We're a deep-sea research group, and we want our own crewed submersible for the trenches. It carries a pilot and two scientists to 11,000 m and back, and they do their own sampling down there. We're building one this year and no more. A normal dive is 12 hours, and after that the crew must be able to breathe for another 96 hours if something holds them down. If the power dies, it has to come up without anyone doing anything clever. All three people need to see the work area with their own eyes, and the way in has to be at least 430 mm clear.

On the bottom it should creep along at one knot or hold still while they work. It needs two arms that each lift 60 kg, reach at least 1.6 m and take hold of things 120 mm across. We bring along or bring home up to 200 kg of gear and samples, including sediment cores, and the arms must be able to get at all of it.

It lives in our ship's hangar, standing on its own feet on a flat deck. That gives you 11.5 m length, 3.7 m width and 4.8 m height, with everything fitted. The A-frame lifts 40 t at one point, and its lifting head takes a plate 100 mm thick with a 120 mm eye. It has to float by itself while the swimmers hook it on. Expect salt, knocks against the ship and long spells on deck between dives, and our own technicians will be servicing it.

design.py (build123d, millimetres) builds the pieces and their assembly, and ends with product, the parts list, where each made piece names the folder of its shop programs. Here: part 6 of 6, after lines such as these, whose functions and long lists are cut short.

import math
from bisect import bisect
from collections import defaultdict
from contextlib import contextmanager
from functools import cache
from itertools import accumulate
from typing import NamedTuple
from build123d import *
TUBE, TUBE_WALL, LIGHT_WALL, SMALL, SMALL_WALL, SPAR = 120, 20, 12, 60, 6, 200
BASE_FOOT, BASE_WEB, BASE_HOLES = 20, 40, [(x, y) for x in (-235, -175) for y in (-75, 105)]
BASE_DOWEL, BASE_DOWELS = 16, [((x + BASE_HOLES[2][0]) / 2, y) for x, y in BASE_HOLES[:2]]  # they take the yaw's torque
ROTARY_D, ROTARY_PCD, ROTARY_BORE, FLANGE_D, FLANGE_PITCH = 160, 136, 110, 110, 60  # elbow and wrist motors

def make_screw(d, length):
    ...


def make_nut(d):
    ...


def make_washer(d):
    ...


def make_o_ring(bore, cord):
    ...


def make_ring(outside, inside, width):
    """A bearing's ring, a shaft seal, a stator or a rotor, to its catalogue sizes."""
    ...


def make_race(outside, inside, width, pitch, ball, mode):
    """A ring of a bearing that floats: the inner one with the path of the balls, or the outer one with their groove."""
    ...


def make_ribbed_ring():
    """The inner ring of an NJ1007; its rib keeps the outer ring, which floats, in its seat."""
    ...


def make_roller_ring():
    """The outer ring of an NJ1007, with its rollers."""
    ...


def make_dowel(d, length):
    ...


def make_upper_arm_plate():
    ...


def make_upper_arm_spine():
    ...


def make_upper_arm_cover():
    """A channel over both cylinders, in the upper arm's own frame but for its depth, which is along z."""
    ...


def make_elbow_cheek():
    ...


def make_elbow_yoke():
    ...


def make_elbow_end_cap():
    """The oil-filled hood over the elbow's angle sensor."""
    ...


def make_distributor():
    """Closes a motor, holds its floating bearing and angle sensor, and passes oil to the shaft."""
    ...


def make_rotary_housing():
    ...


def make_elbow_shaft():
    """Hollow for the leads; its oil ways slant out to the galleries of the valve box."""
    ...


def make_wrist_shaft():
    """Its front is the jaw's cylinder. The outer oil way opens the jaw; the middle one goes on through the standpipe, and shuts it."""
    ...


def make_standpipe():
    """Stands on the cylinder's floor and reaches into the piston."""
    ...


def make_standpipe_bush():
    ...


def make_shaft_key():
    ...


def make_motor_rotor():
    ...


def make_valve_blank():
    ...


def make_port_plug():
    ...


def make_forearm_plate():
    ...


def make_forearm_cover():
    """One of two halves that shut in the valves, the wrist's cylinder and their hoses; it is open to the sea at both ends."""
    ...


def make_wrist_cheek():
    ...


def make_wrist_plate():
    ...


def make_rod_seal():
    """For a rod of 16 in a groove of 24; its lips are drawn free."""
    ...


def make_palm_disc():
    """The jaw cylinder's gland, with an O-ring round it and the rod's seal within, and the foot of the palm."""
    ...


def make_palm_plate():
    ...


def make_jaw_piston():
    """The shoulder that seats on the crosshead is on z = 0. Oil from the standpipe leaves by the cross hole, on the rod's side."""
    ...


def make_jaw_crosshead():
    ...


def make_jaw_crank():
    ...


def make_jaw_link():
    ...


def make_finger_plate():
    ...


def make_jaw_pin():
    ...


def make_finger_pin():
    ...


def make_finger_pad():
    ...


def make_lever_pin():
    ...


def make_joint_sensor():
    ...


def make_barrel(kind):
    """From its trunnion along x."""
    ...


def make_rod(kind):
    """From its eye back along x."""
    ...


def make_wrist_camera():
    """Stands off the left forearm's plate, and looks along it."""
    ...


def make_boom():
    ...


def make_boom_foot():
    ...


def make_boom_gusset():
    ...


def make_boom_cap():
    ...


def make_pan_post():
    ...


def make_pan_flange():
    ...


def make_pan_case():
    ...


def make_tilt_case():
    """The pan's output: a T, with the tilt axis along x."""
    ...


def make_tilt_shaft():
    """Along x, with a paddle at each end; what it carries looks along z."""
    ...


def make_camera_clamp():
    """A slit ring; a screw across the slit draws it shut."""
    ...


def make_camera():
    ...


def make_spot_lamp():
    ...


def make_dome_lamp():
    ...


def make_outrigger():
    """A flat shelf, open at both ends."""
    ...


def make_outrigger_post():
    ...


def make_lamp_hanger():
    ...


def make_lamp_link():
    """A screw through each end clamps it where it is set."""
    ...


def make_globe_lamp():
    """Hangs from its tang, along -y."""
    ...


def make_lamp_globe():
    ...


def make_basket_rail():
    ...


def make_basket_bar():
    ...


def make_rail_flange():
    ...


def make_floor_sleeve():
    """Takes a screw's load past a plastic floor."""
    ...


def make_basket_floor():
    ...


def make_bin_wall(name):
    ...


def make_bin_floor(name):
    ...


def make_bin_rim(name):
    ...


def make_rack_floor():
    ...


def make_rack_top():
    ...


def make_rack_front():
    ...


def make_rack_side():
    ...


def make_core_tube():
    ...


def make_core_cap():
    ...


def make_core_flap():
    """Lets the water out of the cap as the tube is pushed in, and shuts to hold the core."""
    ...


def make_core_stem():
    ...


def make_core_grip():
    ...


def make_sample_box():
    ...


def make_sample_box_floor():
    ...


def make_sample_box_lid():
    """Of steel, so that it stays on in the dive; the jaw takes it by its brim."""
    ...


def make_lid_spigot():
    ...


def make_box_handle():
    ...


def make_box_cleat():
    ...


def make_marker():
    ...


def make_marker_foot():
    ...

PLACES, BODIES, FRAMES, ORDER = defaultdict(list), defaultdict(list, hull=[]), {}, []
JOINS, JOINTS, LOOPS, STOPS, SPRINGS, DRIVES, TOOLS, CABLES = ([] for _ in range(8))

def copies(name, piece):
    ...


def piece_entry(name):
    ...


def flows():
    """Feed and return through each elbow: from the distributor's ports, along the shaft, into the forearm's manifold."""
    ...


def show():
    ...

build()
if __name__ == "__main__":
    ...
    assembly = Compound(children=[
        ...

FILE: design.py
        *copies("Arm cylinder barrel", make_barrel("Arm")),  # Arm cylinder barrel
        *copies("Arm cylinder rod", make_rod("Arm")),  # Arm cylinder rod
        *copies("Lift cylinder barrel", make_barrel("Lift")),  # Lift cylinder barrel
        *copies("Lift cylinder rod", make_rod("Lift")),  # Lift cylinder rod
        *copies("Lever pin", make_lever_pin()),  # Lever pin
        *copies("Joint sensor", make_joint_sensor()),  # Joint sensor
        *copies("Upper arm spine", make_upper_arm_spine()),  # Upper arm spine
        *copies("Upper arm plate", make_upper_arm_plate()),  # Upper arm plate
        *copies("Valve blank", make_valve_blank()),  # Valve blank
        *copies("Port plug", make_port_plug()),  # Port plug
        *copies("Elbow shaft", make_elbow_shaft()),  # Elbow shaft
        *copies("Dowel 8x24", make_dowel(8, 24)),  # Dowel 8x24
        *copies("Dowel 16x40", make_dowel(BASE_DOWEL, BASE_FOOT + TUBE_WALL)),  # Dowel 16x40
        *copies("Screw M8x25", make_screw(8, 25)),  # Screw M8x25
        *copies("Rotary housing", make_rotary_housing()),  # Rotary housing
        *copies("Rotary seal", make_ring(80, 60, 10)),  # Rotary seal
        *copies("Bearing 6010 inner ring", make_ring(59.7, 50, 16)),  # Bearing 6010 inner ring
        *copies("Bearing 6010 outer ring", make_ring(80, 59.8, 16)),  # Bearing 6010 outer ring
        *copies("Shaft key", make_shaft_key()),  # Shaft key
        *copies("Motor rotor", make_motor_rotor()),  # Motor rotor
        *copies("Shaft nut", make_ring(58, 40, 9)),  # Shaft nut
        *copies("Cam ring", make_ring(ROTARY_BORE, 74, 55)),  # Cam ring
        *copies("Bearing 6007 inner ring", make_race(43.7, 35, 14, 48.5, 7.9, Mode.ADD)),  # Bearing 6007 inner ring
        *copies("Bearing 6007 outer ring", make_race(62, 43.8, 14, 48.5, 8, Mode.SUBTRACT)),  # Bearing 6007 outer ring
        *copies("Bearing NUP1010 inner ring", make_ring(59.7, 50, 16)),  # Bearing NUP1010 inner ring
        *copies("Bearing NUP1010 outer ring", make_ring(80, 59.8, 16)),  # Bearing NUP1010 outer ring
        *copies("Bearing NJ1007 inner ring", make_ribbed_ring()),  # Bearing NJ1007 inner ring
        *copies("Bearing NJ1007 outer ring", make_roller_ring()),  # Bearing NJ1007 outer ring
        *copies("O-ring 31x2.5", make_o_ring(31, 2.5)),  # O-ring 31x2.5
        *copies("Distributor", make_distributor()),  # Distributor
        *copies("Elbow housing", make_rotary_housing()),  # Elbow housing
        *copies("Elbow distributor", make_distributor()),  # Elbow distributor
        *copies("O-ring 106x2.5", make_o_ring(106, 2.5)),  # O-ring 106x2.5
        *copies("Ring sensor", make_ring(43.95, 16, 8)),  # Ring sensor
        *copies("Elbow yoke", make_elbow_yoke()),  # Elbow yoke
        *copies("Elbow cheek", make_elbow_cheek()),  # Elbow cheek
        *copies("Elbow end cap", make_elbow_end_cap()),  # Elbow end cap
        *copies("Screw M8x90", make_screw(8, 90)),  # Screw M8x90
        *copies("Forearm plate", make_forearm_plate()),  # Forearm plate
        *copies("Wrist shaft", make_wrist_shaft()),  # Wrist shaft
        *copies("Standpipe", make_standpipe()),  # Standpipe
        *copies("Jaw piston", make_jaw_piston()),  # Jaw piston
        *copies("Standpipe bush", make_standpipe_bush()),  # Standpipe bush
        *copies("O-ring 32x2.5", make_o_ring(32, 2.5)),  # O-ring 32x2.5
        *copies("Palm disc", make_palm_disc()),  # Palm disc
        *copies("Palm plate", make_palm_plate()),  # Palm plate
        *copies("Rod seal", make_rod_seal()),  # Rod seal
        *copies("Jaw crosshead", make_jaw_crosshead()),  # Jaw crosshead
        *copies("Jaw crank", make_jaw_crank()),  # Jaw crank
        *copies("Jaw pin", make_jaw_pin()),  # Jaw pin
        *copies("Jaw link", make_jaw_link()),  # Jaw link
        *copies("Finger pad", make_finger_pad()),  # Finger pad
        *copies("Finger plate", make_finger_plate()),  # Finger plate
        *copies("Finger pin", make_finger_pin()),  # Finger pin
        *copies("Upper arm cover", make_upper_arm_cover()),  # Upper arm cover
        *copies("Forearm cover", make_forearm_cover()),  # Forearm cover
        *copies("Wrist plate", make_wrist_plate()),  # Wrist plate
        *copies("Wrist cheek", make_wrist_cheek()),  # Wrist cheek
        *copies("Wrist cylinder barrel", make_barrel("Wrist")),  # Wrist cylinder barrel
        *copies("Wrist cylinder rod", make_rod("Wrist")),  # Wrist cylinder rod
        *copies("Wrist camera", make_wrist_camera()),  # Wrist camera
        *copies("Screw M12x35", make_screw(12, 35)),  # Screw M12x35
        *copies("Boom foot", make_boom_foot()),  # Boom foot
        *copies("Boom", make_boom()),  # Boom
        *copies("Boom gusset", make_boom_gusset()),  # Boom gusset
        *copies("Boom cap", make_boom_cap()),  # Boom cap
        *copies("Pan post", make_pan_post()),  # Pan post
        *copies("Pan flange", make_pan_flange()),  # Pan flange
        *copies("Screw M16x160", make_screw(16, 160)),  # Screw M16x160
        *copies("Dome lamp", make_dome_lamp()),  # Dome lamp
        *copies("Pan case", make_pan_case()),  # Pan case
        *copies("Tilt case", make_tilt_case()),  # Tilt case
        *copies("Tilt shaft", make_tilt_shaft()),  # Tilt shaft
        *copies("Camera clamp", make_camera_clamp()),  # Camera clamp
        *copies("Spot lamp", make_spot_lamp()),  # Spot lamp
        *copies("Screw M6x30", make_screw(6, 30)),  # Screw M6x30
        *copies("Camera", make_camera()),  # Camera
        *copies("Outrigger", make_outrigger()),  # Outrigger
        *copies("Outrigger post", make_outrigger_post()),  # Outrigger post
        *copies("Lamp hanger", make_lamp_hanger()),  # Lamp hanger
        *copies("Lamp link", make_lamp_link()),  # Lamp link
        *copies("Globe lamp", make_globe_lamp()),  # Globe lamp
        *copies("Lamp globe", make_lamp_globe()),  # Lamp globe
        *copies("Basket rail", make_basket_rail()),  # Basket rail
        *copies("Rail flange", make_rail_flange()),  # Rail flange
        *copies("Basket bar", make_basket_bar()),  # Basket bar
        *copies("Basket floor", make_basket_floor()),  # Basket floor
        *copies("Wide bin floor", make_bin_floor("Wide bin")),  # Wide bin floor
        *copies("Wide bin wall", make_bin_wall("Wide bin")),  # Wide bin wall
        *copies("Wide bin rim", make_bin_rim("Wide bin")),  # Wide bin rim
        *copies("Floor sleeve", make_floor_sleeve()),  # Floor sleeve
        *copies("Screw M6x20", make_screw(6, 20)),  # Screw M6x20
        *copies("Long bin floor", make_bin_floor("Long bin")),  # Long bin floor
        *copies("Long bin wall", make_bin_wall("Long bin")),  # Long bin wall
        *copies("Long bin rim", make_bin_rim("Long bin")),  # Long bin rim
        *copies("Small bin floor", make_bin_floor("Small bin")),  # Small bin floor
        *copies("Small bin wall", make_bin_wall("Small bin")),  # Small bin wall
        *copies("Small bin rim", make_bin_rim("Small bin")),  # Small bin rim
        *copies("Rack floor", make_rack_floor()),  # Rack floor
        *copies("Rack front", make_rack_front()),  # Rack front
        *copies("Rack side", make_rack_side()),  # Rack side
        *copies("Rack top", make_rack_top()),  # Rack top
        *copies("Core tube", make_core_tube()),  # Core tube
        *copies("Core cap", make_core_cap()),  # Core cap
        *copies("Core flap", make_core_flap()),  # Core flap
        *copies("Core stem", make_core_stem()),  # Core stem
        *copies("Core grip", make_core_grip()),  # Core grip
        *copies("Nut M12", make_nut(12)),  # Nut M12
        *copies("Sample box floor", make_sample_box_floor()),  # Sample box floor
        *copies("Sample box", make_sample_box()),  # Sample box
        *copies("Box handle", make_box_handle()),  # Box handle
        *copies("Nut M10", make_nut(10)),  # Nut M10
        *copies("Washer M10", make_washer(10)),  # Washer M10
        *copies("Box cleat", make_box_cleat()),  # Box cleat
        *copies("Screw M8x30", make_screw(8, 30)),  # Screw M8x30
        *copies("Screw M6x35", make_screw(6, 35)),  # Screw M6x35
        *copies("Screw M5x12", make_screw(5, 12)),  # Screw M5x12
        *copies("Screw M16x20", make_screw(16, 20)),  # Screw M16x20
        *copies("Screw M16x170", make_screw(16, 170)),  # Screw M16x170
        *copies("Screw M12x120", make_screw(12, 120)),  # Screw M12x120
        *copies("Sample box lid", make_sample_box_lid()),  # Sample box lid
        *copies("Lid spigot", make_lid_spigot()),  # Lid spigot
        *copies("Marker foot", make_marker_foot()),  # Marker foot
        *copies("Marker", make_marker()),  # Marker
    ])

    product = {
        "name": "Fendouzhe manned submersible", "yearly": 1,
        "pieces": {name: piece_entry(name) for name in PLACES},
        "bodies": dict(BODIES), "joins": JOINS, "joints": JOINTS, "stops": STOPS, "loops": LOOPS, "springs": SPRINGS, "drives": DRIVES, "tools": TOOLS,
        # 148 V, 400 A, not earthed and outside the cabin: twelve battery modules, on three risers, to the distribution box.
        #   Driver box, 6 x 70 A: one cable to each thruster, with its Hall leads. Hydraulic power unit 55 A, ballast pump 60 A, trim pump 12 A: a cable each.
        # 24 V, 100 A, from the converter in that box: ballast and vent valves; the bow junction box (lamps 55 A, cameras, sonar, modems, pan-and-tilt motors and brakes 8 A);
        #   through one penetrator the cabin's battery, which carries scrubber, computer and master arm; and through the other the lower junction box
        #   (Doppler log, water probes, cameras, blow valves, and by RS485 the four valve boards, 1 A each, which drive the arms' servo valves and give their angle sensors 5 V).
        # The stop button is wired straight to the contactors. They cut every drive; the power unit's dump valves open, and the weights drop.
        # 21 MPa, 18 L/min: feed and return to the two main valve boxes, and a line each to the weight releases and the ballast valves.
        "cables": CABLES,
        "order": ORDER,
        "show": show(),
        # With blocks of 0.64 and shells of 0.59 g/cm3 it weighs 31 t dry, and displaces 29.7 m3 with the cabin and the ballast sphere empty.
        # With crew and 200 kg of payload it is 0.9 t heavy at the surface with both weights, and 0.6 t light with none.
        # At 11 000 m it hovers without the descent weight and with the ballast sphere two thirds full; the trim shot levels it.
        # Blown, the main ballast tanks lift 1.35 t, and float it with both weights on.
        "spec": {"grams": 36e6, "size": [3280, 10300, 4300], "volts": 148, "depth_m": 11000, "flows": flows()},
    }
